Restaurant and shop kitchens ask us for a six-door refrigerator cabinet. Their staff fetch food all day and want to open only a small part of the store each time.

1. Hold food at 5 °C or below in a 32 °C kitchen. Chill 100 kg of food from 25 °C to 5 °C within 12 hours.
2. Hold at least 700 litres. Take GN 1/1 pans (530 × 325 mm) through any door, and carry 200 N spread over each shelf.
3. Stand in a space 1,250 mm wide, 900 mm deep and 2,300 mm high, with handles included and doors shut.
4. Roll out by hand, fully loaded, for cleaning behind, and stay put in use. Empty mass 190 kg or less, for the delivery crew.
5. Each door opens with one hand and one pull of 50 N at most, and shuts and seals with a push. Anyone shut inside must be able to get out.
6. Run from an earthed 230 V, 50 Hz, 16 A socket and take 500 W or less.
7. Most sites have no drain. Expect up to 0.6 litres of melt water a day, which the cabinet must get rid of by itself. The inside is rinsed and wiped daily.
8. Every refrigerant joint must be within reach for repair without cutting the cabinet open.
9. We expect to sell 80 a year, built to order. Aim for a works cost under €3,000 each, and spend no more than €5,000 on special tooling in all.
10. It will be built in a small sheet-metal and welding workshop with some machining. Its press brake folds up to 1,250 mm in length.

## Design

**What the kitchen asks of the cold side**

1. **Heat load.** I take 60 mm of polyurethane foam all round. The leak is 6.3 m² × 0.025 / 0.06 × 27 K = 71 W. Chilling the food takes 100 kg × 3,600 J/kgK × 20 K / 43,200 s = 167 W. The cold side must therefore lift about 240 W, plus its own fan and the door openings.

2. **A finned cooler with a fan, under the roof.** The alternative is refrigerant tube wrapped round the liner. The liner's back and sides are 3.1 m², and still air gives up about 5 W/m²K to them. That is 15.5 W/K at best, or 186 W at a 12 K difference, which is too little. A bought unit cooler rated at 35 W/K moves 420 W at the same difference. It is 380 mm wide over its flanges, so it passes a door opening.

3. **Machinery at the bottom.** With no drain on site, water must fall into a tray that the compressor's heat can dry. A unit on the roof would need a pump. The bay is 392 mm high and stands on castors.

**Six doors in 1,250 mm**

4. **Two columns of three.** Pans go in narrow end first. Two openings for the 530 mm side would need 2 × 535 mm, 144 mm of side walls and a 152 mm upright, or 1,366 mm. Three columns of 330 mm openings, with uprights of only 100 mm, need 1,334 mm. Both are too wide. Two clear openings of 397 mm fit in a body 1,100 mm wide and leave 36 mm for a hand on each side of a pan.

5. **A shell in two tiers.** One wrap would need folds 1,558 mm long. I split it at 1,540 mm above the floor, so the longer tier folds at 1,027 mm. A strap 30 mm high laps both tiers inside. The liner's rear corners are rolled to a 16 mm radius, so the brake does not limit them, and they wipe clean.

6. **Plastic between warm and cold metal.** If 0.6 mm stainless sheet joined front to liner round all six openings, it would leak 9.65 m × 0.0006 × 15 / 0.06 × 27 = 39 W. PVC strips 2.5 mm thick cut that to about 2 W. An ABS frame does the same job in each door.

**One pull, one push**

7. **A lever latch with a sprung bolt.** A quarter-turn cam handle needs a twist before the pull and another after the push. Here the lever's 16 mm finger draws the bolt 16 × sin 35°, or about 9 mm. The bolt hooks 8 mm behind a roller, so it clears by about 1 mm. A 30° bevel lets it ride over the roller on closing.

8. **The bolt draws the door home.** The soft gasket pushes back with at most 55 N/m × 1.68 m = 92 N, or 48 N at the latch. The bolt's back slopes 8°, so 48 × tan 8° = 7 N tries to push it in. The spring holds with 12 N.

9. **Milled brass, chromed.** At 480 latches a year, casting dies would use up the tooling money. I keep that for the PVC and gasket extrusions, which run to about 800 m a year each.

10. **Plain pivots.** Shoulder screws turn in acetal bushes. The door swings until it meets a rubber buffer at 207°. A bought push rod in each door lifts the lever from inside.

**Shelves, water and refrigerant**

11. **Eight wire shelves.** Three stand side by side on each of two levels, and two lie on the floor. If the middle bar takes 5/8 of 200 N, each 8 mm side rod sees 62.5 × 558 / 4 / 50.3 = 173 MPa, below the 210 MPa or so of 304 stainless. The tops of the six upper shelves stand 1.5 mm above their door sills, so pans slide out. The two on the sloping floor lie partly below the sill, and pans there need a slight lift.

12. **Two drains, one tray.** The floor falls 1 in 50 to its drain, and the cooler drains through its own pipe. Both end in duckbill valves over a 2.5 litre tray, with 0.73 m of hot discharge pipe lying in it.

13. **No joint in the foam.** Feed and return lines are single copper lengths. Their ends are brazed in the machine bay or behind the cooler.

14. **Base.** Welded 40 mm angle, 3 mm thick in the rails and 4 mm in the posts. Loaded, the cabinet may weigh 190 + 163 = 353 kg. On a level floor that averages about 88 kg a castor, but a rough floor can leave it standing on two diagonal castors with up to 177 kg each. Castors rated at 135 kg would be 42 kg short of that, so these are rated at 200 kg each. Their 105 × 80 mm plates are bolted to pads 10 mm thick.

**Making it at 80 a year**

- Shell and covers: mild steel sheet, laser cut and powder coated, folded and welded where needed. Outer door pans and bottom panel: the same in aluminium. Corners stay open for folding.
- Liner: 0.6 mm stainless, laser cut, rolled or creased, then welded.
- Base: sawn and mitred stock angle, welded before coating.
- Latch and keeper: milled with round inside corners, polished and chromed. Rollers and bushes are turned.
- Tubes: bent at two diameters or more.
- Foam: poured in place. This needs closed cavities, air vents and shored skins.
- Bought: compressor, condenser, fans, cooler, accumulator, drier, thermostat, switch, castors, inside releases, valves, grommets and standard fasteners.

**Order of assembly**

1. Weld the base and shell, coat them, glue in the tapped plates and bolt on the castors.
2. Weld the liner and fix the cooler's pipes and cable behind it.
3. Lower the liner into the shell, fit the relief valve, grommets and PVC strips, and rivet on the cap.
4. Shore the liner, pour the foam and plug the hole.
5. Bring in the cooler through a door opening. Fit the condensing unit and tray, braze, leak test, evacuate, charge and lag.
6. Fit the wired control box, the air probe and the shelves.
7. Foam the doors, add gaskets and latches, hang them and set the keepers.
8. Fit the covers, then test earthing and cooling.

**Check against the brief**

| Need | Verdict |
|---|---|
| 1. 5 °C in a 32 °C kitchen; 100 kg in 12 h | To be tested; 420 W estimated against about 240 W plus fan and door openings |
| 2. 700 L | Met: 0.977 × 0.577 × 1.438 m is 810 L, about 790 L after cooler and sloping floor |
| 2. GN 1/1 pans | Met: 397 mm clear for the pan's 325 mm with the door swung past square, and 534 mm behind the release's knob for its 530 mm |
| 2. 200 N a shelf | Met by calculation for the rods, 173 MPa; the ledges' spot welds are to be tested |
| 3. Space | Met: about 1,130 × 800 × 2,073 mm, with the castors turned outward, against 1,250 × 900 × 2,300 mm |
| 4. Rolls loaded, stays put | Castor rating of 200 kg met, with about 88 kg each on a level floor and up to 177 kg on a rough one; the castors have brakes; pushing effort and the reach of the brake pedals under the base are to be tested |
| 4. 190 kg | To be weighed: with outer door pans and bottom panel in steel the parts drawn would come to about 197 kg; 1 mm aluminium saves 2.2 m² × 5.15 kg/m² = 11 kg at a higher price, and leaves 186 kg; paint, cables, sealant and door stays must fit in the other 4 kg |
| 5. 50 N pull | Latch alone needs about 30 × 16 / 90 = 5 N; just after shutting, the suction that the relief valve leaves adds 11 N; the whole door is to be tested |
| 5. Shuts and seals with a push | To be tested |
| 5. Way out | A release in every door; just after shutting, suction would hold the door with 160 × 259 / 413 = 100 N there, and the relief valve cuts that to 16 × 259 / 413 = 10 N; the push from inside is to be tested |
| 6. 230 V, 500 W | Met: 300 + 35 + 30 = 365 W |
| 7. 0.6 L a day | To be tested; about 1 L a day of drying estimated; that leaves 0.4 L for rinse water, and what a full tray can't hold runs through its overflows onto the floor, so the buyer must say how much is used, and the tray's surface and hot pipe be sized to dry it |
| 8. Joints in reach | Met: nine in the bay behind screwed covers, and two behind the cooler, about 550 mm in through the top doors |
| 9. Cost and tooling | Not costed: parts, hours and extrusion dies must be priced before release; stock angle, a bought cooler and milled latches serve it |
| 10. Folds of 1,250 mm | Met on the brake: the longest is about 1,100 mm, on the cap; the liner's 1,438 mm corners need rolls, which the workshop must confirm it has |

**Trade-offs I accept, and two I can't**

- The doors have no stay. They swing freely to 207° and can strike a neighbour or a passer-by. Each needs a friction stay that stops it at about 105°, because at 90° the knob of the inside release still stands 67 mm into the opening. The stay's place between the doors and its friction are still to be worked out.
- A relief valve in the back wall lets a little warm, damp air in after a door shuts. Without it, air that cools by 3 K loses 1% of its pressure: 1,000 Pa × 0.16 m² = 160 N in the middle of the opening, 259 mm from the hinge, or 160 × 259 / 374 = 111 N at the handle. The valve is fully open at 100 Pa, which leaves 16 N and 11 N. Its 18 mm bore then passes about 2 litres a second, and the missing 1%, or 8 litres, is in after about 4 s.
- There is no frame heater, so the fronts may sweat in a very humid kitchen. This stays open: the buyer must say how humid it gets, and the fronts' temperature be worked out against the dew point.
- The middle shelves lie partly behind the centre upright, and their pans must be slid sideways.
- Foam under the sloping floor grows from 60 to 81 mm, which costs a little volume.

**Next steps**

The model that follows doesn't have the door stay.

1. Work out the door stay and draw it in, and measure the pull and the push from inside; release waits for them.
2. Add up the mass again with everything in; release waits for 190 kg too.
3. Choose another refrigerant, and size compressor and capillary for it. The R134a drawn has a GWP of 1,430, and the EU bars 150 or more in new commercial refrigerators, so this too comes before release. Most refrigerants below 150 burn, so the electrical parts must then be ones that can't ignite a leak.

design.py (build123d, millimetres) builds the pieces and their assembly, and ends with product, the parts list, where each made piece names the folder of its shop programs. Its other words: bodies: what moves as one, the first standing still; joins: how the copies of a body hold; joints: a tree, each at 0 in the pose drawn; stops: copies that meet at the end of a range; followers: pushed along until they touch; springs: their two ends; cables: drawn only; order: each copy with the way it comes from, and how far; show: about six seconds of the product at work; carries: the load of its use; yearly: how many are made in a year; spec: the ratings, loads, sizes and flows of such a product. Part 1 of 3:

FILE: design.py
"""Six-door upright chiller. x across, y from the front frame to the back, z up from the floor."""
from math import asin, atan, atan2, cos, degrees, hypot, radians, sin, sqrt, tan

from build123d import *


# Cabinet
WIDTH = 1100
DEPTH = 700
SKIN = 1
WRAP_T, FLOOR_T = 0.8, 1
CORNER_GAP = 0.2  # between folded flanges, welded shut
FACET_LAP, FACET_FIT = SKIN / 2, 0.06  # a facet laps half the flanges' edges, and is cut full to wedge there for welding
BASE_Z, BASE_TOP, SEAM_Z, TOP_Z = 120, 512, 1540, 2073
SHELL_Z = BASE_TOP + FLOOR_T
FRONT_FLANGE = 20
CAP_H, CAP_REACH, CAP_FACET = 28, 40, 24
WRAP_W, WRAP_BACK = WIDTH - 2 * (SKIN - WRAP_T), DEPTH - SKIN + WRAP_T
CAP_PLAY, STRAP_H = 1, 30  # the cap's room on the shell, filled with sealant; the strap that laps both tiers
CAP_W, CAP_D = WRAP_W + 2 * (SKIN + CAP_PLAY), WRAP_BACK + SKIN + CAP_PLAY + CAP_REACH
SOFFIT_Z = TOP_Z - CAP_H + SKIN
RIVET_HOLE = 4.2
POUR_D, POUR_X, POUR_Z = 30, -250, 2025  # opens into the room over the liner's roof, clear of spacers and return line
FOAM_VENT_D, FOAM_VENT_PITCH, FOAM_VENTS = 3, 200, 6  # along the foot of the back, which fills last; sealed once the foam has set
VALVE_D, VALVE_X, VALVE_Z = 22, -380, 1900  # the relief valve, in the back wall above the pans

# Base and covers
ANGLE, ANGLE_T, POST_T = 40, 3, 4
BASE_W, BASE_D = WIDTH - 2 * SKIN, DEPTH - SKIN
BAY_Z = (BASE_Z + BASE_TOP) / 2
POST_L = BASE_TOP - BASE_Z - 2 * ANGLE
DECK_T, DECK_SLOT = 1.5, (60, 8)  # the slots let spilt water out, and no finger in
DECK_Z = BASE_Z + ANGLE_T + DECK_T
COVER_H, PANEL_PROUD, PANEL_LAP = 390, 14, 20
PANEL_PLAY = 1  # on each side of the welded base, packed with a washer at each screw
PANEL_W = BASE_W + 2 * (PANEL_PLAY + SKIN)
PANEL_SCREW, COVER_SCREW, COVER_SCREW_Z = 12, 31, 130  # from a post's corner and from its middle
COVER_HOLE = 5.5  # for M4, with play for a welded frame
VENT_L, VENT_W, VENT_PITCH, VENT_ROWS, LOW_VENT_ROWS = 100, 8, (110, 14), 21, 13
PAD, PAD_T = (108, 84), 10
CASTOR_IN, CASTOR_H = (56, 48), 110  # from the base's side, and from its front or back: the pads stay clear of the deck's screws
CASTOR_PLATE, CASTOR_BOLTS, CASTOR_PLATE_T = (105, 80), (80, 60), 3  # top plate of an 80 mm heavy-duty castor, for M8 bolts
WHEEL_D, WHEEL_W, TRAIL = 80, 36, 30

# Doors
DOOR_W, DOOR_H, DOOR_T, FACET = 500, 460, 26, 12
DOOR_GAP = 10  # frame to the back of the door
DOOR_X, DOOR_Y = (WIDTH - DOOR_W) / 2, -DOOR_GAP - DOOR_T
DOOR_EDGE = WIDTH / 2 - DOOR_W
ROWS = [790 + 500 * i for i in range(3)]
OPEN, OPEN_X = 402, 277  # square; takes GN 1/1 pans, 325 wide
PLUG_GAP, PLUG_FACE, BREAK_T, GROWTH = 10, 62, 3, 0.5
DOOR_LIP, PLUG_LIP, BREAK_IN = 11, 10, 1.5  # the edge break lies on the lips of both pans
DOOR_POUR_D, DOOR_VENT_D = 20, 3  # for the foam; the gasket covers the vents
PAN_T, PLUG_W = DOOR_T - BREAK_T, OPEN - 2 * PLUG_GAP
BREAKER_T, BREAKER_FACE, BREAKER_WEB = 2.5, 18, 65
FRONT_PLAY, LINER_PLAY = 0.5, 2  # round each breaker frame, filled with sealant
GASKET_W, GASKET_WALL, GASKET_R, SQUEEZE = 17, 2, 5, 3  # soft EPDM sponge, ASTM D1056 2A2 (0.25 MPa): 55 N a metre at most
GASKET_H = DOOR_GAP - BREAKER_T + SQUEEZE

# Tapped plates behind the skin, at least as thick as their screws: length, width, thickness
HINGE_PLATE, PIVOT_PLATE, LATCH_PLATE, KEEPER_PLATE, ROOF_PLATE = (56, 46, 5), (40, 18, 8), (100, 54, 4), (76, 54, 4), (30, 240, 5)

# Hinges: plain pivots; a door swings on until its face meets a rubber buffer on the cabinet's corner
PIVOT_IN, PIVOT_DEEP, NOSE_R = 14, 12, 10
PIVOT_X, PIVOT_Y = WIDTH / 2 - PIVOT_IN, DOOR_Y + PIVOT_DEEP
BRACKET_T, BRACKET_H, BRACKET_SCREW_IN, BRACKET_SCREW_Z, HOLE_PITCH = 3, 42, 15, 26, 16
BUSH_BORE, BUSH_SEAT, BUSH_D, BUSH_FLANGE_D, BUSH_FLANGE, END_PLAY = 10, 12, 12.08, 16, 1.5, 1
SHOULDER_D, SHOULDER_L = BUSH_BORE - 0.2, BRACKET_T + BUSH_FLANGE + 2 * END_PLAY
PIVOT_AF, PIVOT_HEAD, PIVOT_THREAD, RELIEF_D, RELIEF_L = 14, 3, 8.5, 4.6, 1.5
BUFFER_W, BUFFER_T, BUFFER_L = 8, 4, 360  # behind the shut door
BUFFER_OUT, BUFFER_BACK = PIVOT_IN - SKIN, -PIVOT_Y - BUFFER_T  # its outer edge, from the pivot
DOOR_SWING = 180 + degrees(atan2(BUFFER_BACK, BUFFER_OUT) - asin(PIVOT_DEEP / hypot(BUFFER_BACK, BUFFER_OUT)))

# Latch: x runs from the casing's front toward the hinge, z out from the door. Channel, notch and pins are packed with food-grade grease (NSF H1)
CASING_X, CASING_L, CASING_W, CASING_ROOF = DOOR_EDGE + 2, 64, 24, 15
FOOT_L, LATCH_H, FOOT_T, LATCH_SCREWS = 42, 48, 3, (26, 36)
PIN_X, PIN_Z, PIN_D, CHEEK_L, CHEEK_R = 20, 24, 5, 18, 8
PIN_PRESS, PIN_PLAY = 0.03, 0.1
LEVER_W, LEVER_L, LEVER_SWING, LEVER_EDGE = 16, 108, 35, 1.5  # the handle is of even width
FINGER_L, FINGER_W, FINGER_R = 16, 7, 3
THROW = FINGER_L * sin(radians(LEVER_SWING))
BOLT_T, BOLT_OUT, BOLT_IN = 12, 20, 49
TONGUE_T, TONGUE_L, TIP_LAND, BEVEL, DRAW = 16, 7.5, 0.7, 30, 8  # degrees: the bevel, to the way of closing; the back, which draws the door home
NOTCH_L, NOTCH_FLOOR, SLIDE_PLAY, CUTTER_R = 18, 4.4, 0.2, 3.2
CHANNEL_L, WINDOW = CASING_L - 3, (12, 36)
SPRING_D, SPRING_WIRE, SPRING_FREE, SPRING_COILS, SEAT_D, SEAT_L = 8, 0.9, 37, 12, 8.5, 16
SPRING_L = CHANNEL_L - BOLT_IN + SEAT_L
KEEPER_X, KEEPER_L, KEEPER_T, KEEPER_PITCH, POST_D, POST_W, FORK_W, FORK_DEEP, FORK_LEAD = 29, 24, 4, 38, 22, 28, 22, 29, 1.5
KEEPER_SLOT, SHIM_T, SHIMS = 3, 1, 2  # slots set the keeper's reach, shims the gasket's squeeze
ROLLER_D, ROLLER_L, ROLLER_PIN, CATCH = 8, FORK_W - 0.5, 4, 4  # the tongue's tip passes the roller's axis by CATCH
ROLLER_OFF = CASING_X - BOLT_OUT + CATCH - KEEPER_X
ROLLER_Z = -DOOR_Y + SKIN - SHIMS * SHIM_T + TONGUE_T + CATCH * tan(radians(DRAW)) + ROLLER_D / 2 / cos(radians(DRAW))
KEEPER_H = round(ROLLER_Z + 5)
RELEASE_X, RELEASE_STROKE, SLEEVE_D, SLEEVE_FLANGE, PUSH_D = 71, 66, 14, 3, 8  # inside release, behind the handle

# Liner and shelves
FOAM, LINER_T, COVE = 60, 0.6, 16
LINER_W, LINER_D = WIDTH - 2 * (SKIN + FOAM), DEPTH - 2 * (SKIN + FOAM)
LINER_Y, LINER_Z, LINER_TOP = SKIN + FOAM, SHELL_Z + FOAM, TOP_Z - SKIN - FOAM
LINER_H = LINER_TOP - LINER_T - LINER_Z
FALL, GUTTER_R = 0.02, 3  # the floor falls 1 in 50 to a gutter in the middle, and as much along it to the front
SLOPE, SPACER_L = degrees(atan(FALL)), 70
LEDGE, LEDGE_T, LEDGE_L = 20, 1.5, 940
LEVELS = [row - OPEN / 2 - 8 for row in ROWS[1:]]  # a pan slides off its shelf over the sill
SHELF_W, SHELF_D, SHELF_PITCH, ROD_D, ROD_R, WIRE_D, WIRE_PITCH, WIRES = 310, 566, 315, 8, 16, 4, 31, 9
DRAIN_AT, DRAIN_D, DRAIN_WALL, DRAIN_L = (0, 85), 16, 1, 340
TRAY, TRAY_Y = (480, 180, 40), 140
OVERFLOW_H, OVERFLOW_L, OVERFLOW_PITCH = 30, 45, 320  # two standpipes pass through the deck, and keep the tray in its place
CONDUIT_D, CONDUIT_WALL, CONDUIT_R, CONDUIT_AT, CONDUIT_Y = 10, 1, 20, (50, 110), 30  # for the lead of the air probe
PROBE_D, PROBE_L, LEAD_D, BUNG_L, BUNG_GRIP = 6, 40, 2, 10, 0.3

# Cooling circuit
COOLER_W, COOLER_D, COOLER_H, COOLER_T, COOLER_Y = 340, 400, 110, 1.5, 300  # it passes a door opening, and hangs under the roof
COOLER_FLANGE, COOLER_PITCH, COOLER_STUB, STUB_X, STUB_DROP, COOLER_BOX_T = 20, 200, 53, 150, 60, 18
RISER_D, RISER_WALL, RISER_R, RISER_Y, RETURN_X = 10, 0.9, 22, 666, 340
MELT_AT, MELT_R, MELT_Y, SPIGOT_L, FAN_CABLE_Y = (-120, 170), 32, 674, 12, 300
TAIL_X, OUTLET_Y, INLET_Y, TAIL_Z, SOCKET, BRAZE_GAP = 280, 120, 210, 420, 8, 0.1
UNDER_LINER = SHELL_Z + FOAM / 2
REDUCER_D, COLLAR_D, COLLAR_L = RISER_D - 2 * RISER_WALL - BRAZE_GAP, 9.5, 2
CAPILLARY_D, CAPILLARY_WALL, CAPILLARY_R, DRIER_L = 2, 0.5, 20, 92  # passes about 10 kg of R134a an hour, what the cooler boils off
ACCUMULATOR_D, ACCUMULATOR_L, SUCTION_Y, SUCTION_Z = 50, 180, 575, 200
SUCTION_D, DISCHARGE_D, LINE_WALL, LINE_R, LAGGING = 8, 6, 0.8, 24, 7
UNIT_Y, CONDENSER_L, CONDENSER_H, CONDENSER_OUT, ROW_PITCH, CONDENSER_PASSES, STUB_Y = 370, 300, 270, 24, 25.4, 10, 180
CONDENSER_IN = CONDENSER_OUT + (CONDENSER_PASSES - 1) * ROW_PITCH
CONDENSER_X, FAN_X, FAN_D, FAN_FOOT_T = 494, 400, 230, 3
COMPRESSOR_FEET, MOUNT_H, PORT_X, PORT_Y, PORT_Z = (204, 102), 25, 40, 110, 140
RELAY_BOX_T, FAN_BOX_T = 40, 16

# Control box: on a stand, high and dry, with its face in the left side
BOX_W, BOX_D, BOX_H, BOX_FOOT, LID_PLAY, CONTROL_Z = 200, 120, 100, 22, 0.5, 70
BOX_AT, STAND_W, STAND_H, STAND_T, STAND_PITCH = (8 + BOX_D / 2 - BASE_W / 2, 235), 254, 205, 2, 56
FUSE_X, SWITCH_X, THERMOSTAT_X = -66, -28, 42
OUTLET_X, EARTH_X, BACK_Z, GLAND_HOLE = -48, -78, 35, 16.2
GLANDS = [(72, BACK_Z), (30, BACK_Z), (-12, BACK_Z), (-30, CONTROL_Z)]  # of the cord, and of the cables to compressor, fan and cooler
OUTLET_D, CORD_D, CORD_AT = 10, 7.5, (-350, 600)  # the cord leaves through the deck, clear of the wall behind
THERMOSTAT_CUT, SWITCH_CUT, MAINS_R = (71, 29), (19.2, 12.9), 22  # standard panel cut-outs
BLOCK_AT, BLOCK_PITCH, BLOCK_T, BOX_PITCH = (-20, -25), 64, 3, 160

CLEAR = {4: 4.5, 5: 5.5, 6: 6.6, 8: 9}
CLINCH = {4: (5.4, 7.9, 2), 5: (6.4, 8.7, 2), 6: (8.7, 11, 4)}  # self-clinching nuts: shank, body and its height
SIDES = (-1, 1)
INWARD, OUTWARD, DOWN = Rot(-90, 0, 0), Rot(90, 0, 0), Rot(180, 0, 0)  # z to the back, to the front, down
ON_FLOOR = (Align.CENTER, Align.CENTER, Align.MIN)
FROM_LEFT = (Align.MIN, Align.CENTER)


# ---- Places. A left door is a right door turned over.
def grid(dx, dy):
    return [Pos(i * dx / 2, j * dy / 2) for i in SIDES for j in SIDES]


def each(outer, inner):
    return [a * b for a in outer for b in inner]


def edges_of(w, h):
    """The four edges of a w x h rectangle: a place with y pointing inward, and the edge's length."""
    return [(Rot(0, 0, 90 * i) * Pos(0, -(h, w)[i % 2] / 2), (w, h)[i % 2]) for i in range(4)]


def facets_of(w, h):
    inset = (FACET - FACET_LAP) / 3 + SKIN
    return [Plane((i * (w / 2 - inset), j * (h / 2 - inset), inset), (i, j, 2), (i, j, -1)).location for i in SIDES for j in SIDES]


DOOR_LIST = [(side, row) for row in ROWS for side in SIDES]
DOORS = [Pos(0, 0, row) * Rot(0, 90 - 90 * side, 0) for side, row in DOOR_LIST]
PAN = Pos(DOOR_X, DOOR_Y) * INWARD
OPENING = Pos(OPEN_X, 0) * INWARD
PLUG = Pos(OPEN_X - DOOR_X, 0, PLUG_FACE) * DOWN
LATCH = Pos(CASING_X, DOOR_Y - SKIN) * OUTWARD
KEEPER = Pos(KEEPER_X, -SHIMS * SHIM_T) * OUTWARD
LATCH_HOLES = [Pos(FOOT_L / 2, 0) * p for p in grid(*LATCH_SCREWS)]
KEEPER_HOLES = [Pos(0, i * KEEPER_PITCH / 2) for i in SIDES]
DOOR_ENDS = [Pos(DOOR_W / 2 - PIVOT_IN, i * DOOR_H / 2, PIVOT_DEEP) * Rot(-90 * i, 0, 0) for i in (1, -1)]
PIVOT_HOLE = Pos(PIVOT_PLATE[0] / 2 - 7, 0)
PIVOT_PLATES = [end * Pos(0, 0, -SKIN - PIVOT_PLATE[2]) * PIVOT_HOLE.inverse() for end in DOOR_ENDS]
CASING_ON_PLATE = Pos(-LATCH_PLATE[0] / 2 - SKIN, 0)
DOOR_PLATE = Pos(CASING_X - DOOR_X, 0, SKIN) * CASING_ON_PLATE.inverse()
RELEASE = Pos(CASING_X + RELEASE_X - DOOR_X, 0)
DOOR_SCREWS = [PAN.inverse() * LATCH * p * Pos(0, 0, FOOT_T) for p in LATCH_HOLES]
HINGES = [  # hand and place of each door's lower and upper bracket
    (side * end, Pos(side * PIVOT_X, 0, row + end * (DOOR_H / 2 + BUSH_FLANGE + BRACKET_T) + END_PLAY * (end > 0)) * turn)
    for side, row in DOOR_LIST for end, turn in ((-1, Rot(0, 0, 180)), (1, DOWN))]
HINGE_SEATS = [place * Pos(-hand * BRACKET_SCREW_IN, 0, BRACKET_SCREW_Z) * INWARD * Rot(0, 0, 90) for hand, place in HINGES]
HINGE_PLATES = [seat * Pos(0, 0, -SKIN - HINGE_PLATE[2]) for seat in HINGE_SEATS]
HINGE_HOLES = [Pos(i * HOLE_PITCH / 2, 0) for i in SIDES]
HINGE_SCREWS = each(HINGE_SEATS, each(HINGE_HOLES, [Pos(0, 0, BRACKET_T)]))
KEEPER_PLATES = [Pos(0, SKIN, row) * INWARD for row in ROWS]
KEEPER_SCREWS = each(DOORS, [KEEPER * p * Pos(0, 0, KEEPER_T) for p in KEEPER_HOLES])
CAP = Pos(0, CAP_D / 2 - CAP_REACH, TOP_Z) * DOWN
CAP_RIVETS = [Pos(0, WRAP_BACK / 2, TOP_Z - 16) * edge * Pos(i * (length / 2 - 120), 0) * OUTWARD
              for edge, length in edges_of(CAP_W, WRAP_BACK + 2 * (SKIN + CAP_PLAY))[1:] for i in SIDES]
WRAP_RIVETS = each([Pos(0, -2 * SKIN, -SEAM_Z)], each(CAP_RIVETS, [Pos(0, 0, -SKIN - CAP_PLAY)]))
POUR_PLUG = Pos(POUR_X, DEPTH - SKIN, POUR_Z) * INWARD
VALVE = Pos(VALVE_X, WRAP_BACK, VALVE_Z) * INWARD
STRAP = Pos(0, FRONT_FLANGE + 2 * SKIN, SEAM_Z - STRAP_H / 2)
FLOOR = Pos(0, LINER_Y + LINER_T + CORNER_GAP, LINER_Z) * Rot(SLOPE, 0, 0)
FLOOR_HALVES = {side: Pos(0, 0, GUTTER_R + LINER_T) * Rot(0, -side * SLOPE, 0) * Pos(0, 0, -GUTTER_R - LINER_T) for side in SIDES}
DRAIN_HOLE = Pos(0, DRAIN_AT[1] - FLOOR.position.Y)
DRAIN = Pos(*DRAIN_AT, (FLOOR * DRAIN_HOLE).position.Z + LINER_T - DRAIN_L)
SPACERS = [Pos(side * x, LINER_Y + (SPACER_L - FOAM) / FALL - x, SHELL_Z) for x in (400, 60) for side in SIDES] + [  # under the liner, then round its foot and its head
    Pos(0, DEPTH / 2, z) * edge * Pos(-SPACER_L / 2, -FOAM / 2) * Rot(0, 90, 0)
    for z in (LINER_Z + FOAM / 2, LINER_TOP - FOAM / 2) for edge, _ in edges_of(LINER_W, LINER_D)]
COOLER = Pos(0, COOLER_Y, LINER_TOP - LINER_T)
COOLER_HOLES, ROOF_HOLES = grid(COOLER_W + COOLER_FLANGE, COOLER_PITCH), [Pos(0, i * COOLER_PITCH / 2) for i in SIDES]
COOLER_SCREWS = each([COOLER * Pos(0, 0, -COOLER_T)], each(COOLER_HOLES, [DOWN]))
ROOF_PLATES = [Pos(i * (COOLER_W + COOLER_FLANGE) / 2, COOLER_Y, LINER_TOP) for i in SIDES]
COOLER_FAN, COOLER_BOX = Pos(0, -70, -80), Pos(-COOLER_W / 2, 160, -STUB_DROP) * Rot(0, -90, 0)
SPIGOT = Pos(MELT_AT[0], COOLER_D / 2, COOLER_T + DRAIN_D / 2 - COOLER_H) * INWARD
CABLE_AT, STUB_Z, MELT_Z = (-(COOLER_W + COOLER_BOX_T) / 2, FAN_CABLE_Y), COOLER.position.Z - STUB_DROP, (COOLER * SPIGOT).position.Z
BACK_PORTS = [(Pos(x, LINER_Y + LINER_D - LINER_T, z) * OUTWARD, hole) for x, z, hole in (  # the cable's gland; the three pipes and the relief valve are sealed in with silicone
    (CABLE_AT[0], STUB_Z, GLAND_HOLE), (STUB_X, STUB_Z, RISER_D + 1), (-STUB_X, STUB_Z, RISER_D + 1), (MELT_AT[0], MELT_Z, DRAIN_D + 1),
    (VALVE_X, VALVE_Z, VALVE_D + 1))]
LINER_GLAND = BACK_PORTS[0][0]
PORTS = [(DRAIN_AT, DRAIN_D), (MELT_AT, DRAIN_D), ((TAIL_X, OUTLET_Y), RISER_D), ((TAIL_X, INLET_Y), RISER_D), (CONDUIT_AT, CONDUIT_D), (CABLE_AT, OUTLET_D)]
PROBE = Pos(CONDUIT_AT[0], LINER_Y + 11, ROWS[1]) * INWARD  # in the air behind the centre upright, on its way back to the cooler
OVERFLOWS = [Pos(i * OVERFLOW_PITCH / 2, 0) for i in SIDES]
DRIP_TRAY = Pos(0, TRAY_Y, DECK_Z)
DECK_SLOTS = [(x, y) for x in (-400, -200, 0, 200, 400) for y in (250 if abs(x) < 300 else 55, BASE_D - 55)]
BASE = Pos(0, BASE_D / 2, BAY_Z)
FRAMES = [BASE * turn * Pos(0, 0, BASE_Z - BAY_Z) for turn in (Rot(), DOWN)]
POSTS = [BASE * turn * Pos(-BASE_W / 2, -BASE_D / 2) for turn in (Rot(), Rot(0, 180, 0), Rot(0, 0, 180), DOWN)]
POST_HOLES = [Pos(0, y, i * COVER_SCREW_Z) * Rot(0, -90, 0) for y in (PANEL_SCREW, COVER_SCREW) for i in SIDES] + [
    Pos(COVER_SCREW, 0, i * COVER_SCREW_Z) * OUTWARD for i in SIDES]
PANEL = Pos(0, -PANEL_PROUD, BAY_Z) * INWARD
CASTORS = [Pos(0, BASE_D / 2) * p for p in grid(BASE_W - 2 * CASTOR_IN[0], BASE_D - 2 * CASTOR_IN[1])]
FORKS = [p * Rot(0, 0, 180 * (p.position.Y > DEPTH / 2)) for p in CASTORS]

SHELVES = [Pos(i * SHELF_PITCH, DEPTH / 2, level + ROD_D / 2) for level in LEVELS for i in (0, -1, 1)] + [  # the last two lie on the floor
    FLOOR * half * Pos(side * SHELF_PITCH, LINER_D / 2 - LINER_T, LINER_T + ROD_D / 2) for side, half in FLOOR_HALVES.items()]
CONDENSER, FAN, COMPRESSOR = (Pos(x, UNIT_Y, DECK_Z) for x in (CONDENSER_X, FAN_X, 0))
MOUNTS = each([COMPRESSOR], grid(*COMPRESSOR_FEET))
CROSS_HOLES = [Pos(p.position.Y - BASE_D / 2, ANGLE / 2) for p in MOUNTS[:2]]
CONDENSER_FOOT = Pos(-32, 0)
CONDENSER_HOLES = each([CONDENSER_FOOT], grid(20, CONDENSER_L + 60))
FAN_HOLES = grid(40, 116)
RELAY_BOX, FAN_BOX = (Pos(x, 0, z) * Rot(0, -90, 0) for x, z in ((-100, 110), (-35, CONDENSER_H / 2)))
STAND = Pos(*BOX_AT, DECK_Z) * Rot(0, 0, 90)
BOX = STAND * Pos(0, 0, STAND_H)
MAINS = Pos(CORD_AT[0], DEPTH + 150, MAINS_R) * INWARD
CABLE_TIES = [Pos(x, UNIT_Y, BASE_TOP) * DOWN for x in (-250, 0, 250)]
STAND_HOLES = each([Pos(0, -18)], grid(STAND_W + BOX_FOOT + 2 * STAND_T, STAND_PITCH))
LID_EARTH = Pos(BOX_W / 2 + LID_PLAY, -BOX_D / 4, CONTROL_Z) * Rot(0, 90, 0)
BOX_HOLES = [Pos(i * BOX_PITCH / 2, BLOCK_AT[1]) for i in SIDES]

LID_HOLES = [Pos(i * (BOX_W + BOX_FOOT + 6) / 2, 0) for i in SIDES]
BLOCK_HOLES = [Pos(*BLOCK_AT) * Pos(i * BLOCK_PITCH / 2, 0) for i in SIDES]
BLOCK_SCREWS = each([BOX * Pos(0, 0, SKIN + BLOCK_T)], BLOCK_HOLES)
FRAME_EARTH = Pos(BOX_AT[0] + BOX_D, BOX_AT[1] + EARTH_X, DECK_Z - DECK_T)
DECK_SCREWS = (each([CONDENSER * Pos(0, 0, FAN_FOOT_T)], CONDENSER_HOLES) + each([FAN * Pos(0, 0, FAN_FOOT_T)], FAN_HOLES)
               + each([STAND * Pos(0, 0, STAND_T)], STAND_HOLES))
BOX_SCREWS = each([BOX * Pos(0, 0, SKIN)], BOX_HOLES + LID_HOLES)


def on_face(x):
    return Pos(x, BOX_D / 2, CONTROL_Z) * INWARD


def on_back(x, z=BACK_Z):
    return Pos(x, -BOX_D / 2, z) * INWARD


# Centre lines of the tubes and of the shelf's rim
STUB_END, OVER_LINER = COOLER_Y + COOLER_D / 2 + COOLER_STUB - SOCKET, LINER_TOP + RISER_R
FEED = [(TAIL_X, INLET_Y, TAIL_Z), (TAIL_X, INLET_Y, UNDER_LINER), (TAIL_X, RISER_Y, UNDER_LINER), (TAIL_X, RISER_Y, STUB_Z), (STUB_X, RISER_Y, STUB_Z),
        (STUB_X, STUB_END, STUB_Z)]
RETURN = [  # it loops over the cooler's top, so the cooler cannot drain into the compressor
    (TAIL_X, OUTLET_Y, TAIL_Z), (TAIL_X, OUTLET_Y, UNDER_LINER), (RETURN_X, OUTLET_Y, UNDER_LINER), (RETURN_X, RISER_Y, UNDER_LINER),
    (RETURN_X, RISER_Y, OVER_LINER), (-STUB_X, RISER_Y, OVER_LINER), (-STUB_X, RISER_Y, STUB_Z), (-STUB_X, STUB_END, STUB_Z)]
MELT_LOW = SHELL_Z + MELT_R + 5
MELT = [(*MELT_AT, DRAIN.position.Z), (*MELT_AT, MELT_LOW), (MELT_AT[0], MELT_Y, MELT_LOW + FALL * (MELT_Y - MELT_AT[1])), (MELT_AT[0], MELT_Y, MELT_Z),
        (MELT_AT[0], COOLER_Y + COOLER_D / 2, MELT_Z)]
FAN_CABLE = [(*CABLE_AT, BASE_TOP - 20), (*CABLE_AT, UNDER_LINER), (CABLE_AT[0], RISER_Y, UNDER_LINER), (CABLE_AT[0], RISER_Y, STUB_Z), (CABLE_AT[0], STUB_END, STUB_Z)]
CONDUIT = [(*CONDUIT_AT, BASE_TOP - 20), (*CONDUIT_AT, UNDER_LINER), (CONDUIT_AT[0], CONDUIT_Y, UNDER_LINER), (CONDUIT_AT[0], CONDUIT_Y, ROWS[1]),
           (CONDUIT_AT[0], PROBE.position.Y, ROWS[1])]
DRIER_Y, DRIER_Z = UNIT_Y - STUB_Y + SOCKET - DRIER_L, DECK_Z + CONDENSER_OUT
ACCUMULATOR = Pos(TAIL_X, OUTLET_Y, TAIL_Z + SOCKET - ACCUMULATOR_L)
SUCTION = [(TAIL_X, OUTLET_Y, TAIL_Z + 2 * SOCKET - ACCUMULATOR_L), (TAIL_X, OUTLET_Y, SUCTION_Z), (TAIL_X, SUCTION_Y, SUCTION_Z), (PORT_X, SUCTION_Y, SUCTION_Z),
           (PORT_X, SUCTION_Y, DECK_Z + PORT_Z), (PORT_X, UNIT_Y + PORT_Y - SOCKET, DECK_Z + PORT_Z)]
RIDE_Z = SUCTION_Z + (SUCTION_D + CAPILLARY_D) / 2  # the capillary is soldered along the suction line, against its flow, and dries the gas
CAPILLARY = [(CONDENSER_X, DRIER_Y + SOCKET, DRIER_Z), (CONDENSER_X, 60, DRIER_Z), (TAIL_X - 20, 60, DRIER_Z), (TAIL_X - 20, SUCTION_Y + 55, DRIER_Z),
             (PORT_X + 45, SUCTION_Y + 55, DRIER_Z), (PORT_X + 45, SUCTION_Y + 55, RIDE_Z), (PORT_X + 45, SUCTION_Y, RIDE_Z), (TAIL_X, SUCTION_Y, RIDE_Z),
             (TAIL_X, INLET_Y, RIDE_Z), (TAIL_X, INLET_Y, TAIL_Z + 2 * SOCKET)]
HOT_X, HOT_FRONT, HOT_BACK, HOT_Z = TRAY[0] / 2 - 30, TRAY_Y - 70, TRAY_Y + 60, DECK_Z + 6  # the hot gas passes through the tray, and dries it
DISCHARGE = [(PORT_X, UNIT_Y - PORT_Y + SOCKET, DECK_Z + PORT_Z), (PORT_X, HOT_BACK, DECK_Z + PORT_Z), (PORT_X, HOT_BACK, HOT_Z), (-HOT_X, HOT_BACK, HOT_Z),
             (-HOT_X, HOT_FRONT, HOT_Z), (HOT_X, HOT_FRONT, HOT_Z), (HOT_X, HOT_FRONT, DECK_Z + CONDENSER_IN), (CONDENSER_X, HOT_FRONT, DECK_Z + CONDENSER_IN),
             (CONDENSER_X, UNIT_Y - STUB_Y + SOCKET, DECK_Z + CONDENSER_IN)]
RIM_X, RIM_Y = (SHELF_W - ROD_D) / 2, (SHELF_D - ROD_D) / 2
RIM = [(WIRE_PITCH / 2 + CORNER_GAP, RIM_Y, 0), (RIM_X, RIM_Y, 0), (RIM_X, -RIM_Y, 0), (-RIM_X, -RIM_Y, 0), (-RIM_X, RIM_Y, 0), (WIRE_PITCH / 2, RIM_Y, 0)]

# Sections, as corners (x, y, radius)
BREAKER = [(-BREAKER_FACE, -BREAKER_T), (BREAKER_T, -BREAKER_T, 2), (BREAKER_T, BREAKER_WEB), (0, BREAKER_WEB), (0, 0), (-BREAKER_FACE, 0)]
GASKET, GASKET_HOLLOW = ([(x, y, GASKET_R - t) for x, y in ((t - GASKET_W, t), (-t, t), (-t, GASKET_H - t), (t - GASKET_W, GASKET_H - t))] for t in (0, GASKET_WALL))


# ---- Features that several pieces share
def outline(corners):
    """A polygon; a corner with a third number is rounded."""
    with BuildSketch() as sketch:
        Polygon(*[c[:2] for c in corners], align=None)
        for x, y, radius in (c for c in corners if len(c) == 3):
            fillet(sketch.vertices().sort_by_distance((x, y, 0))[0], radius)
    return sketch.sketch


def drilled(part, places, d, reach=12):
    """The part with a hole through the wall at each place."""
    with BuildPart() as work:
        add(part)
        with Locations(*places):
            Cylinder(d / 2, reach, mode=Mode.SUBTRACT)
    return work.part


def leg_end(length, depth, t, facet=0):
    """The end of a flange's leg, from the bend outward, cut back to meet its neighbour."""
    root, full = length / 2 - (facet or 2 * t), length / 2 - t - CORNER_GAP
    return [(root, 2 * t), (full, 2 * t + full - root), (full, depth)]


def flange(left, right, t):
    """A bend of inside radius t along x, and its leg, which rises on y = 0 between two ends."""
    with BuildPart() as part:
        with BuildSketch(Plane.YZ.offset(-left[0][0])):
            with Locations((2 * t, 2 * t)):
                Circle(2 * t)
                Circle(t, mode=Mode.SUBTRACT)
            Rectangle(2 * t, 2 * t, align=Align.MIN, mode=Mode.INTERSECT)
        extrude(amount=left[0][0] + right[0][0])
        with BuildSketch(Plane.XZ):
            Polygon(*right, *[(-s, z) for s, z in reversed(left)], align=None)
        extrude(amount=-t)
    return part.part


def pan(w, h, t, depths, facet=0, lip=0):
    """A folded pan with its face on z = 0; a depth of 0 leaves that flange off. A lip turns inward, a negative one outward."""
    with BuildPart() as part:
        with BuildSketch() as face:
            Rectangle(w - 4 * t, h - 4 * t)
            if facet:
                chamfer(face.vertices(), facet - 2 * t)
        extrude(amount=t)
        for (edge, length), depth in zip(edges_of(w, h), depths):
            if depth:
                end = leg_end(length, depth, t, facet)
                if lip:
                    root = length / 2 - 2 * t - CORNER_GAP
                    end[2:] = [(end[2][0], depth - 3 * t), (root, depth - 2 * t)]
                    tip = [(root, 2 * t), (root - max(lip - 2 * t, 0), abs(lip))]
                    add(edge * Pos(0, t * (lip < 0), depth) * Rot(0, 0, 180 * (lip < 0)) * INWARD * flange(tip, tip, t))
                add(edge * flange(end, end, t))
    return part.part


def hat(inside, height, t):
    """A strip folded to a bridge with two feet, as deep as the control box."""
    x = inside / 2
    half = [(x, height, t), (x, 0, 2 * t), (x + BOX_FOOT + 2 * (t - SKIN), 0), (x + BOX_FOOT + 2 * (t - SKIN), t), (x + t, t, t), (x + t, height + t, 2 * t)]
    with BuildPart() as part:
        with BuildSketch(Plane.XZ):
            add(outline(half + [(-c[0], *c[1:]) for c in reversed(half)]))
        extrude(amount=BOX_D / 2, both=True)
    return part.part


def wrap(w, depth, height, t, r):
    """A sheet folded to a U that is open toward -y."""
    with BuildPart() as part:
        with BuildSketch():
            RectangleRounded(w, 2 * depth, r + t)
            RectangleRounded(w - 2 * t, 2 * (depth - t), r, mode=Mode.SUBTRACT)
            Rectangle(w, depth, align=(Align.CENTER, Align.MIN), mode=Mode.INTERSECT)
        extrude(amount=height)
    return part.part


def plate(w, h, t, holes=(), d=0, corner=0):
    with BuildPart() as part:
        with BuildSketch() as face:
            Rectangle(w, h)
            if corner:
                chamfer(face.vertices(), corner)
            if holes:
                with Locations(*holes):
                    Circle(d / 2, mode=Mode.SUBTRACT)
        extrude(amount=t)
    return part.part


def angle_section(leg, t):
    return outline([(0, 0), (leg, 0), (leg, t), (t, t), (t, leg), (0, leg)])


def length_of(section, length, mitred=False):
    """A section sawn to length along x; the mitres pass through y = 0 and fall toward +y."""
    with BuildPart() as part:
        with BuildSketch(Plane.YZ):
            add(section)
        extrude(amount=length if mitred else length / 2, both=True)
        if mitred:
            for i in SIDES:
                split(bisect_by=Plane((i * length / 2, 0, 0), z_dir=(-i, -1, 0)))
    return part.part


def tube(points, radius, d, wall=0):
    with BuildPart() as part:
        with BuildLine() as path:
            FilletPolyline(*points, radius=radius)
        with BuildSketch(Plane(points[0], z_dir=Vector(points[1]) - Vector(points[0]))):
            Circle(d / 2)
            if wall:
                Circle(d / 2 - wall, mode=Mode.SUBTRACT)
        sweep(path=path.line)
    return part.part


def turned(corners):
    """A round piece about z from its half section."""
    with BuildPart() as part:
        with BuildSketch(Plane.XZ):
            add(outline(corners))
        revolve(axis=Axis.Z)
    return part.part


def ring(d, bore, length):
    return turned([(bore / 2, 0), (d / 2, 0), (d / 2, length), (bore / 2, length)])


def hexagon(flats, height):
    with BuildPart() as part:
        with BuildSketch():
            RegularPolygon(flats / 2, 6, major_radius=False)
        extrude(amount=height)
    return part.part


def openings(bottom, top):
    """The door openings between two heights, as places on a sheet that faces the front."""
    return [Pos(side * OPEN_X, 0, row - bottom) * INWARD for side, row in DOOR_LIST if bottom < row < top]


# ---- Base: welded angle
def make_long_rail():
    return length_of(angle_section(ANGLE, ANGLE_T), BASE_W, mitred=True)


def make_short_rail():
    return length_of(angle_section(ANGLE, ANGLE_T), BASE_D, mitred=True)


def make_cross_member():
    return drilled(length_of(angle_section(ANGLE, ANGLE_T), BASE_D - 2 * ANGLE), CROSS_HOLES, CLINCH[6][0])


def make_post():
    with BuildPart() as part:
        extrude(angle_section(ANGLE, POST_T), amount=POST_L / 2, both=True)
    return drilled(part.part, POST_HOLES, 4, 2 * POST_T)


def make_deck():
    with BuildPart() as part:
        with Locations((0, BASE_D / 2)):
            add(plate(BASE_W - 4 * ANGLE_T, BASE_D - 4 * ANGLE_T, DECK_T, corner=10))
        for d, places in ((CLINCH[5][0], DECK_SCREWS), (CLEAR[8], MOUNTS), (4, [FRAME_EARTH]), (DRAIN_D + 2, each([DRIP_TRAY], OVERFLOWS)), (OUTLET_D + 6, [Pos(*CORD_AT)])):
            with Locations(*[(p.position.X, p.position.Y, DECK_T) for p in places]):
                Hole(d / 2)
        with BuildSketch(), Locations(*DECK_SLOTS):
            SlotOverall(*DECK_SLOT)
        extrude(amount=DECK_T, mode=Mode.SUBTRACT)
    return part.part


def make_castor_pad():
    return plate(*PAD, PAD_T, grid(*CASTOR_BOLTS), 8)


def make_bottom_panel():
    side = PANEL_PROUD + PANEL_LAP
    holes = [PANEL.inverse() * p for p in each(POSTS[:2], POST_HOLES[:2])]
    return drilled(pan(PANEL_W, COVER_H, SKIN, (PANEL_PROUD, side, PANEL_PROUD, side), FACET), holes, COVER_HOLE)


def cover(left, right, screws, vents_x, window=False):
    """A flat cover with a field of air slots."""
    rows = LOW_VENT_ROWS if window else VENT_ROWS
    with BuildPart() as part:
        with BuildSketch():
            with Locations(((left + right) / 2, 0)):
                RectangleRounded(right - left, COVER_H, 2)
            with Locations(*grid(screws, 2 * COVER_SCREW_Z)):
                Circle(COVER_HOLE / 2, mode=Mode.SUBTRACT)
            with Locations((vents_x, (VENT_ROWS - rows) * VENT_PITCH[1] / 2)), GridLocations(*VENT_PITCH, 4, rows):
                SlotOverall(VENT_L, VENT_W, mode=Mode.SUBTRACT)
            if window:
                with Locations((BOX_AT[1] - BASE_D / 2, BAY_Z - BOX.position.Z - CONTROL_Z)):
                    RectangleRounded(BOX_W - 20, 50, 6, mode=Mode.SUBTRACT)
        extrude(amount=SKIN)
    return part.part


def make_side_cover(window=False):
    return cover(PANEL_LAP + 1 - BASE_D / 2, BASE_D / 2, BASE_D - 2 * COVER_SCREW, 0, window)


def make_control_cover():
    return make_side_cover(window=True)


def make_rear_cover():
    return cover(-WIDTH / 2, WIDTH / 2, BASE_W - 2 * COVER_SCREW, -100)


# ---- Shell
def make_shell_floor():
    with BuildPart() as part:
        with Locations((0, DEPTH / 2)):
            add(plate(WIDTH, DEPTH, FLOOR_T))
        for at, bore in PORTS:
            with Locations((*at, FLOOR_T)):
                Hole(bore / 2 + 3)
    return part.part


def make_lower_wrap():
    sheet = wrap(WRAP_W, WRAP_BACK - 2 * SKIN, SEAM_Z - SHELL_Z, WRAP_T, SKIN)
    vents = each([Pos(0, WRAP_BACK - 2 * SKIN, FOAM / 2) * INWARD], GridLocations(FOAM_VENT_PITCH, 0, FOAM_VENTS, 1).locations)
    return drilled(sheet, vents, FOAM_VENT_D)


def make_upper_wrap():
    sheet = wrap(WRAP_W, WRAP_BACK - 2 * SKIN, TOP_Z - 2 * SKIN - SEAM_Z, WRAP_T, SKIN)
    for place, hole in ((POUR_PLUG, POUR_D), (VALVE, VALVE_D + 0.5)):
        sheet = drilled(sheet, [Pos(0, -2 * SKIN, -SEAM_Z) * place], hole)
    return drilled(sheet, WRAP_RIVETS, RIVET_HOLE)


def make_strap():
    """Spot welded inside both wraps, it sets the upper tier on the lower."""
    return wrap(WRAP_W - 2 * WRAP_T, WRAP_BACK - WRAP_T - STRAP.position.Y, STRAP_H, WRAP_T, SKIN)


def front(bottom, top, soffit=False):
    """One tier of the front frame. Its flanges turn inward and leave the seam between the tiers."""
    w, h = WIDTH - 2 * SKIN, top - bottom
    with BuildPart() as part:
        with Locations(Pos(0, 0, h / 2) * INWARD):
            add(pan(w, h, SKIN, [0 if soffit else FRONT_FLANGE] + 3 * [FRONT_FLANGE]))
        if soffit:
            full, cut = WRAP_W / 2 - CORNER_GAP, CAP_FACET - 0.5
            end = [(w / 2 - 2 * SKIN, 2 * SKIN), (full, 5 * SKIN), (full, CAP_REACH - cut), (full - cut, CAP_REACH)]
            add(Pos(0, SKIN, h) * OUTWARD * Rot(0, 0, 180) * flange(end, end, SKIN))
        with Locations(*openings(bottom, top)):
            Box(OPEN + 2 * FRONT_PLAY, OPEN + 2 * FRONT_PLAY, 4 * SKIN, mode=Mode.SUBTRACT)
        for d, screws in ((5, HINGE_SCREWS), (4, KEEPER_SCREWS)):
            with Locations(*[Pos(0, 0, -bottom) * p for p in screws if bottom < p.position.Z < top]):
                Hole(CLEAR[d] / 2, 10)
    return part.part


def make_lower_front():
    return front(SHELL_Z, SEAM_Z)


def make_upper_front():
    return front(SEAM_Z, SOFFIT_Z, soffit=True)

def make_top_cap():
    square = leg_end(CAP_D, CAP_H, SKIN)
    side, face = ([(length / 2 - 2 * SKIN, 2 * SKIN), (length / 2 - CAP_FACET, CAP_H)] for length in (CAP_D, CAP_W))
    with BuildPart() as part:
        add(pan(CAP_W, CAP_D, SKIN, (CAP_H, 0, 0, 0)))
        for (edge, _), ends in zip(edges_of(CAP_W, CAP_D)[1:], ((square, side), (face, face), (side, square))):
            add(edge * flange(*ends, SKIN))
    return drilled(part.part, each([CAP.inverse()], CAP_RIVETS), RIVET_HOLE)


CAP_RUN, CAP_DROP = CAP_FACET / 2 - SKIN, CAP_H - 2 * SKIN
CAP_FACETS = [CAP * Plane((i * ((CAP_W + FACET_LAP) / 2 - 1.5 * SKIN), (CAP_D + FACET_LAP) / 2 - 1.5 * SKIN, 2 * SKIN), (-i * CAP_RUN, -CAP_RUN, CAP_DROP),
                          (i * CAP_DROP, CAP_DROP, 2 * CAP_RUN)).location for i in SIDES]


def make_cap_facet():
    """Welded into a front corner of the cap."""
    length = hypot(CAP_RUN, CAP_RUN, CAP_DROP)
    tip, foot = ((gap + FACET_LAP) / sqrt(2) + FACET_FIT for gap in (SKIN, CAP_FACET - SKIN))
    with BuildPart() as part:
        extrude(outline([(0, -tip), (length, -foot), (length, foot), (0, tip)]), amount=SKIN)
    return part.part


def make_corner_facet():
    """Welded into each corner of a door pan and of the bottom panel."""
    with BuildPart() as part:
        with BuildSketch() as face:
            RegularPolygon((FACET + 2 * FACET_LAP) * sqrt(2 / 3) + 2 * FACET_FIT, 3)
            chamfer(face.vertices(), 2.4)
        extrude(amount=SKIN)
    return part.part

def make_hinge_plate():
    return plate(*HINGE_PLATE, HINGE_HOLES, 5)


def make_pivot_plate():
    return plate(*PIVOT_PLATE, [PIVOT_HOLE], 6, corner=5)


def make_latch_plate():
    return drilled(plate(*LATCH_PLATE, each([CASING_ON_PLATE], LATCH_HOLES), 4), [CASING_ON_PLATE * Pos(RELEASE_X, 0)], SLEEVE_D + 2)


def make_keeper_plate():
    return plate(*KEEPER_PLATE, grid(2 * KEEPER_X, KEEPER_PITCH), 4)


def make_roof_plate():
    return plate(*ROOF_PLATE, ROOF_HOLES, 5)


# ---- Liner
def make_liner_wrap():
    sheet = wrap(LINER_W, LINER_D - LINER_T, LINER_H, LINER_T, COVE)
    for place, hole in BACK_PORTS:
        sheet = drilled(sheet, [Pos(0, -LINER_Y - LINER_T, -LINER_Z) * place], hole)
    return sheet


def liner_plan(front_y):
    x, back, r = LINER_W / 2, LINER_Y + LINER_D, COVE + LINER_T
    return outline([(-x, front_y), (x, front_y), (x, back, r), (-x, back, r)])


def make_liner_roof():
    with BuildPart() as part:
        extrude(liner_plan(LINER_Y + LINER_T), amount=LINER_T)
    return drilled(part.part, each([Pos(0, COOLER_Y)], COOLER_HOLES), CLEAR[5])


def make_liner_floor():
    """Folded to a shallow vee, and welded aslant inside the walls."""
    x, back = LINER_W / 2 - LINER_T, LINER_D - 2 * LINER_T - CORNER_GAP
    with BuildPart() as part:
        for side, half in FLOOR_HALVES.items():
            extrude(half * outline([(0, 0), (side * x, 0), (side * x, back, COVE), (0, back)][::side]), amount=LINER_T)
        with BuildSketch(Plane(FLOOR_HALVES[-1] * Rot(0, -90, 0)), mode=Mode.PRIVATE) as crease:
            Rectangle(LINER_T, back, align=Align.MIN)
        revolve(crease.sketch, Axis((0, 0, GUTTER_R + LINER_T), (0, -1, 0)), 2 * SLOPE)
    return drilled(part.part, [DRAIN_HOLE], DRAIN_D + 0.2)


def make_liner_front():
    with BuildPart() as part:
        Box(LINER_W, LINER_T, LINER_TOP - LINER_Z, align=(Align.CENTER, Align.MIN, Align.MIN))
        with Locations(*openings(LINER_Z, LINER_TOP)):
            Box(OPEN + 2 * LINER_PLAY, OPEN + 2 * LINER_PLAY, 4 * LINER_T, mode=Mode.SUBTRACT)
    return drilled(part.part, [Pos(CONDUIT_AT[0], 0, ROWS[1] - LINER_Z) * INWARD], CONDUIT_D + 0.2)


def make_ledge():
    return length_of(angle_section(LEDGE, LEDGE_T), LEDGE_L)


def make_drain():
    return ring(DRAIN_D, DRAIN_D - 2 * DRAIN_WALL, DRAIN_L)


def make_melt_pipe():
    """From the cooler's pan, down behind the liner and under it, to the tray."""
    return tube(MELT, MELT_R, DRAIN_D, DRAIN_WALL)


def make_drip_tray():
    return drilled(pan(*TRAY[:2], LINER_T, 4 * [TRAY[2]]), OVERFLOWS, DRAIN_D + 0.2)


def make_overflow():
    return ring(DRAIN_D, DRAIN_D - 2 * DRAIN_WALL, OVERFLOW_L)


def make_probe_conduit():
    return tube(CONDUIT, CONDUIT_R, CONDUIT_D, CONDUIT_WALL)


def make_spacer():
    return plate(FOAM, FOAM, SPACER_L)


def make_breaker():
    return length_of(outline(BREAKER), OPEN, mitred=True)


def make_shelf_rim():
    return tube(RIM, ROD_R, ROD_D)


def make_shelf_bar():
    return ring(ROD_D, 0, SHELF_W - 2 * ROD_D)


def make_shelf_wire():
    return ring(WIRE_D, 0, SHELF_D - WIRE_D)


def make_cabinet_foam():
    """Rigid polyurethane of 40 kg/m3, poured into the room between shell and liner."""
    with BuildPart() as part:
        with Locations((0, FRONT_FLANGE, SHELL_Z)):
            Box(WIDTH - 2 * SKIN, DEPTH - SKIN - FRONT_FLANGE, TOP_Z - SKIN - SHELL_Z, align=(Align.CENTER, Align.MIN, Align.MIN))
        chamfer(part.faces().sort_by(Axis.Y)[-1].edges() + part.edges().filter_by(Axis.Y).group_by(Axis.Z)[-1], SKIN)
        for bottom, top in ((SHELL_Z, SEAM_Z), (SEAM_Z, TOP_Z - SKIN)):
            with Locations(Pos(0, SKIN, (bottom + top) / 2) * INWARD):
                Box(WIDTH - 6 * SKIN, top - bottom - 4 * SKIN, FRONT_FLANGE - SKIN, align=ON_FLOOR)
        with BuildPart(mode=Mode.SUBTRACT):
            extrude(Pos(0, 0, LINER_Z) * liner_plan(LINER_Y), amount=LINER_TOP - LINER_Z)
            for half in FLOOR_HALVES.values():
                split(bisect_by=Plane(FLOOR * half))
        with Locations(*openings(0, TOP_Z)):
            Box(OPEN, OPEN, 2 * BREAKER_WEB, mode=Mode.SUBTRACT)
        walls = wrap(LINER_W, LINER_D, FOAM, LINER_T, COVE) + Pos(0, LINER_T / 2) * plate(LINER_W, LINER_T, FOAM)
        buried = [Pos(0, LINER_Y, LINER_Z) * walls, tube(CONDUIT, CONDUIT_R, CONDUIT_D + 0.4), STRAP * make_strap(),
                  *[tube(path, RISER_R, RISER_D + 0.2) for path in (FEED, RETURN, FAN_CABLE)], tube(MELT, MELT_R, DRAIN_D + 0.4),
                  Pos(*DRAIN_AT, SHELL_Z) * ring(DRAIN_D, 0, 2 * FOAM),
                  VALVE * DOWN * ring(VALVE_D + 0.4, 0, FOAM + 5),
                  POUR_PLUG * make_grommet(0, POUR_D, WRAP_T), *[Pos(*at, SHELL_Z) * ring(bore + 9, 0, 2.5) for at, bore in PORTS]]
        for shape in buried:
            add(shape, mode=Mode.SUBTRACT)
        for shape, places in ((make_spacer(), SPACERS), (plate(*HINGE_PLATE), HINGE_PLATES), (plate(*KEEPER_PLATE), KEEPER_PLATES),
                              (plate(*ROOF_PLATE), ROOF_PLATES), (ring(28, 0, 9), [LINER_GLAND * DOWN]),
                              (ring(8, 0, 13), each(HINGE_SCREWS + KEEPER_SCREWS + COOLER_SCREWS + CAP_RIVETS, [DOWN]))):
            with Locations(*places):
                add(shape, mode=Mode.SUBTRACT)
    return part.part


# ---- Door
def make_door_pan():
    part = pan(DOOR_W, DOOR_H, SKIN, 4 * [PAN_T], FACET, DOOR_LIP)
    for places, d in ((DOOR_SCREWS, CLEAR[4]), (DOOR_ENDS, CLEAR[6]), ([RELEASE], SLEEVE_D + 0.5)):
        part = drilled(part, places, d)
    return part


def make_edge_break():
    """The plastic back of the door, on the lips of the warm pan and the cold one. Its 0.5 mm bed of elastic sealant is drawn flat."""
    with BuildPart() as part:
        with BuildSketch():
            RectangleRounded(DOOR_W - 2 * BREAK_IN, DOOR_H - 2 * BREAK_IN, 2)
            with Locations((OPEN_X - DOOR_X, 0)):
                Rectangle(PLUG_W + 2 * GROWTH, PLUG_W + 2 * GROWTH, mode=Mode.SUBTRACT)
                with Locations(*grid(OPEN + GASKET_W, OPEN - GASKET_W)):
                    Circle(DOOR_VENT_D / 2, mode=Mode.SUBTRACT)
        extrude(amount=BREAK_T)
    return part.part


def make_inner_pan():
    part = pan(PLUG_W, PLUG_W, LINER_T, 4 * [PLUG_FACE - PAN_T + LINER_T], lip=-PLUG_LIP)
    return drilled(drilled(part, [PLUG.inverse() * RELEASE * Pos(0, 0, PLUG_FACE)], SLEEVE_D + 2), [Pos()], DOOR_POUR_D)


def make_door_foam():
    """Poured through the middle of the inner pan; the release's hole is bored in it afterwards."""
    with BuildPart() as part:
        with Locations((0, 0, SKIN)):
            Box(DOOR_W - 2 * SKIN, DOOR_H - 2 * SKIN, PAN_T - 2 * SKIN, align=ON_FLOOR)
        chamfer(part.edges().filter_by(Axis.Z, reverse=True), SKIN)
        with Locations((0, 0, SKIN)):
            Box(DOOR_W - 2 * DOOR_LIP, DOOR_H - 2 * DOOR_LIP, PAN_T - SKIN, align=ON_FLOOR)
        with Locations(PLUG * Pos(0, 0, PLUG_FACE - PAN_T)):
            Box(PLUG_W + 2 * PLUG_LIP, PLUG_W + 2 * PLUG_LIP, LINER_T, align=ON_FLOOR, mode=Mode.SUBTRACT)
        with Locations(PLUG * Pos(0, 0, LINER_T)):
            Box(PLUG_W - 2 * LINER_T, PLUG_W - 2 * LINER_T, PLUG_FACE - PAN_T, align=ON_FLOOR)
        chamfer(part.faces().sort_by(Axis.Z)[-1].edges(), LINER_T)
        for shape, places in ((make_grommet(0, DOOR_POUR_D, LINER_T), [PLUG]), (plate(3 * FACET, 3 * FACET, FACET), facets_of(DOOR_W, DOOR_H)),
                              (plate(PIVOT_PLATE[0], DOOR_T, PIVOT_PLATE[2]), PIVOT_PLATES), (plate(*LATCH_PLATE), [DOOR_PLATE]),
                              (ring(6, 0, 11), each(DOOR_SCREWS, [DOWN])), (ring(SLEEVE_D + 0.4, 0, PLUG_FACE), [RELEASE])):
            with Locations(*places):
                add(shape, mode=Mode.SUBTRACT)
    return part.part


def make_gasket():
    """A balloon seal whose round sides roll outward; drawn at its free height."""
    return length_of(outline(GASKET) - outline(GASKET_HOLLOW), OPEN, mitred=True)


# ---- Hinge
def make_bracket(hand):
    """The leg hides behind the door; the arm carries the bush."""
    inner, root = BRACKET_SCREW_IN + 8, 2 * BRACKET_T
    ends = [[(reach, root), (reach, BRACKET_H - 3), (reach - 3, BRACKET_H)] for reach in (inner, NOSE_R)]
    with BuildPart() as part:
        with BuildSketch():
            add(outline([(-hand * inner, root), (hand * NOSE_R, root), (hand * NOSE_R, -PIVOT_Y), (-hand * 0.8 * NOSE_R, 0.6 * NOSE_R - PIVOT_Y),
                         (-hand * inner, root + 3)][::hand]))
            with Locations((0, -PIVOT_Y)):
                Circle(NOSE_R)
                Circle(BUSH_SEAT / 2, mode=Mode.SUBTRACT)
        extrude(amount=BRACKET_T)
        add(flange(*ends[::hand], BRACKET_T))
    return drilled(part.part, [Pos(-hand * BRACKET_SCREW_IN, 0, BRACKET_SCREW_Z + i * HOLE_PITCH / 2) * INWARD for i in SIDES], CLEAR[5], 8)


def make_buffer():
    return plate(BUFFER_W, BUFFER_L, BUFFER_T)


def make_bush():
    bore, body, rim = BUSH_BORE / 2, BUSH_D / 2, BUSH_FLANGE_D / 2
    return turned([(bore, 0), (body - 0.3, 0), (body, 0.3), (body, BRACKET_T), (rim, BRACKET_T), (rim, BRACKET_T + BUSH_FLANGE), (bore, BRACKET_T + BUSH_FLANGE)])
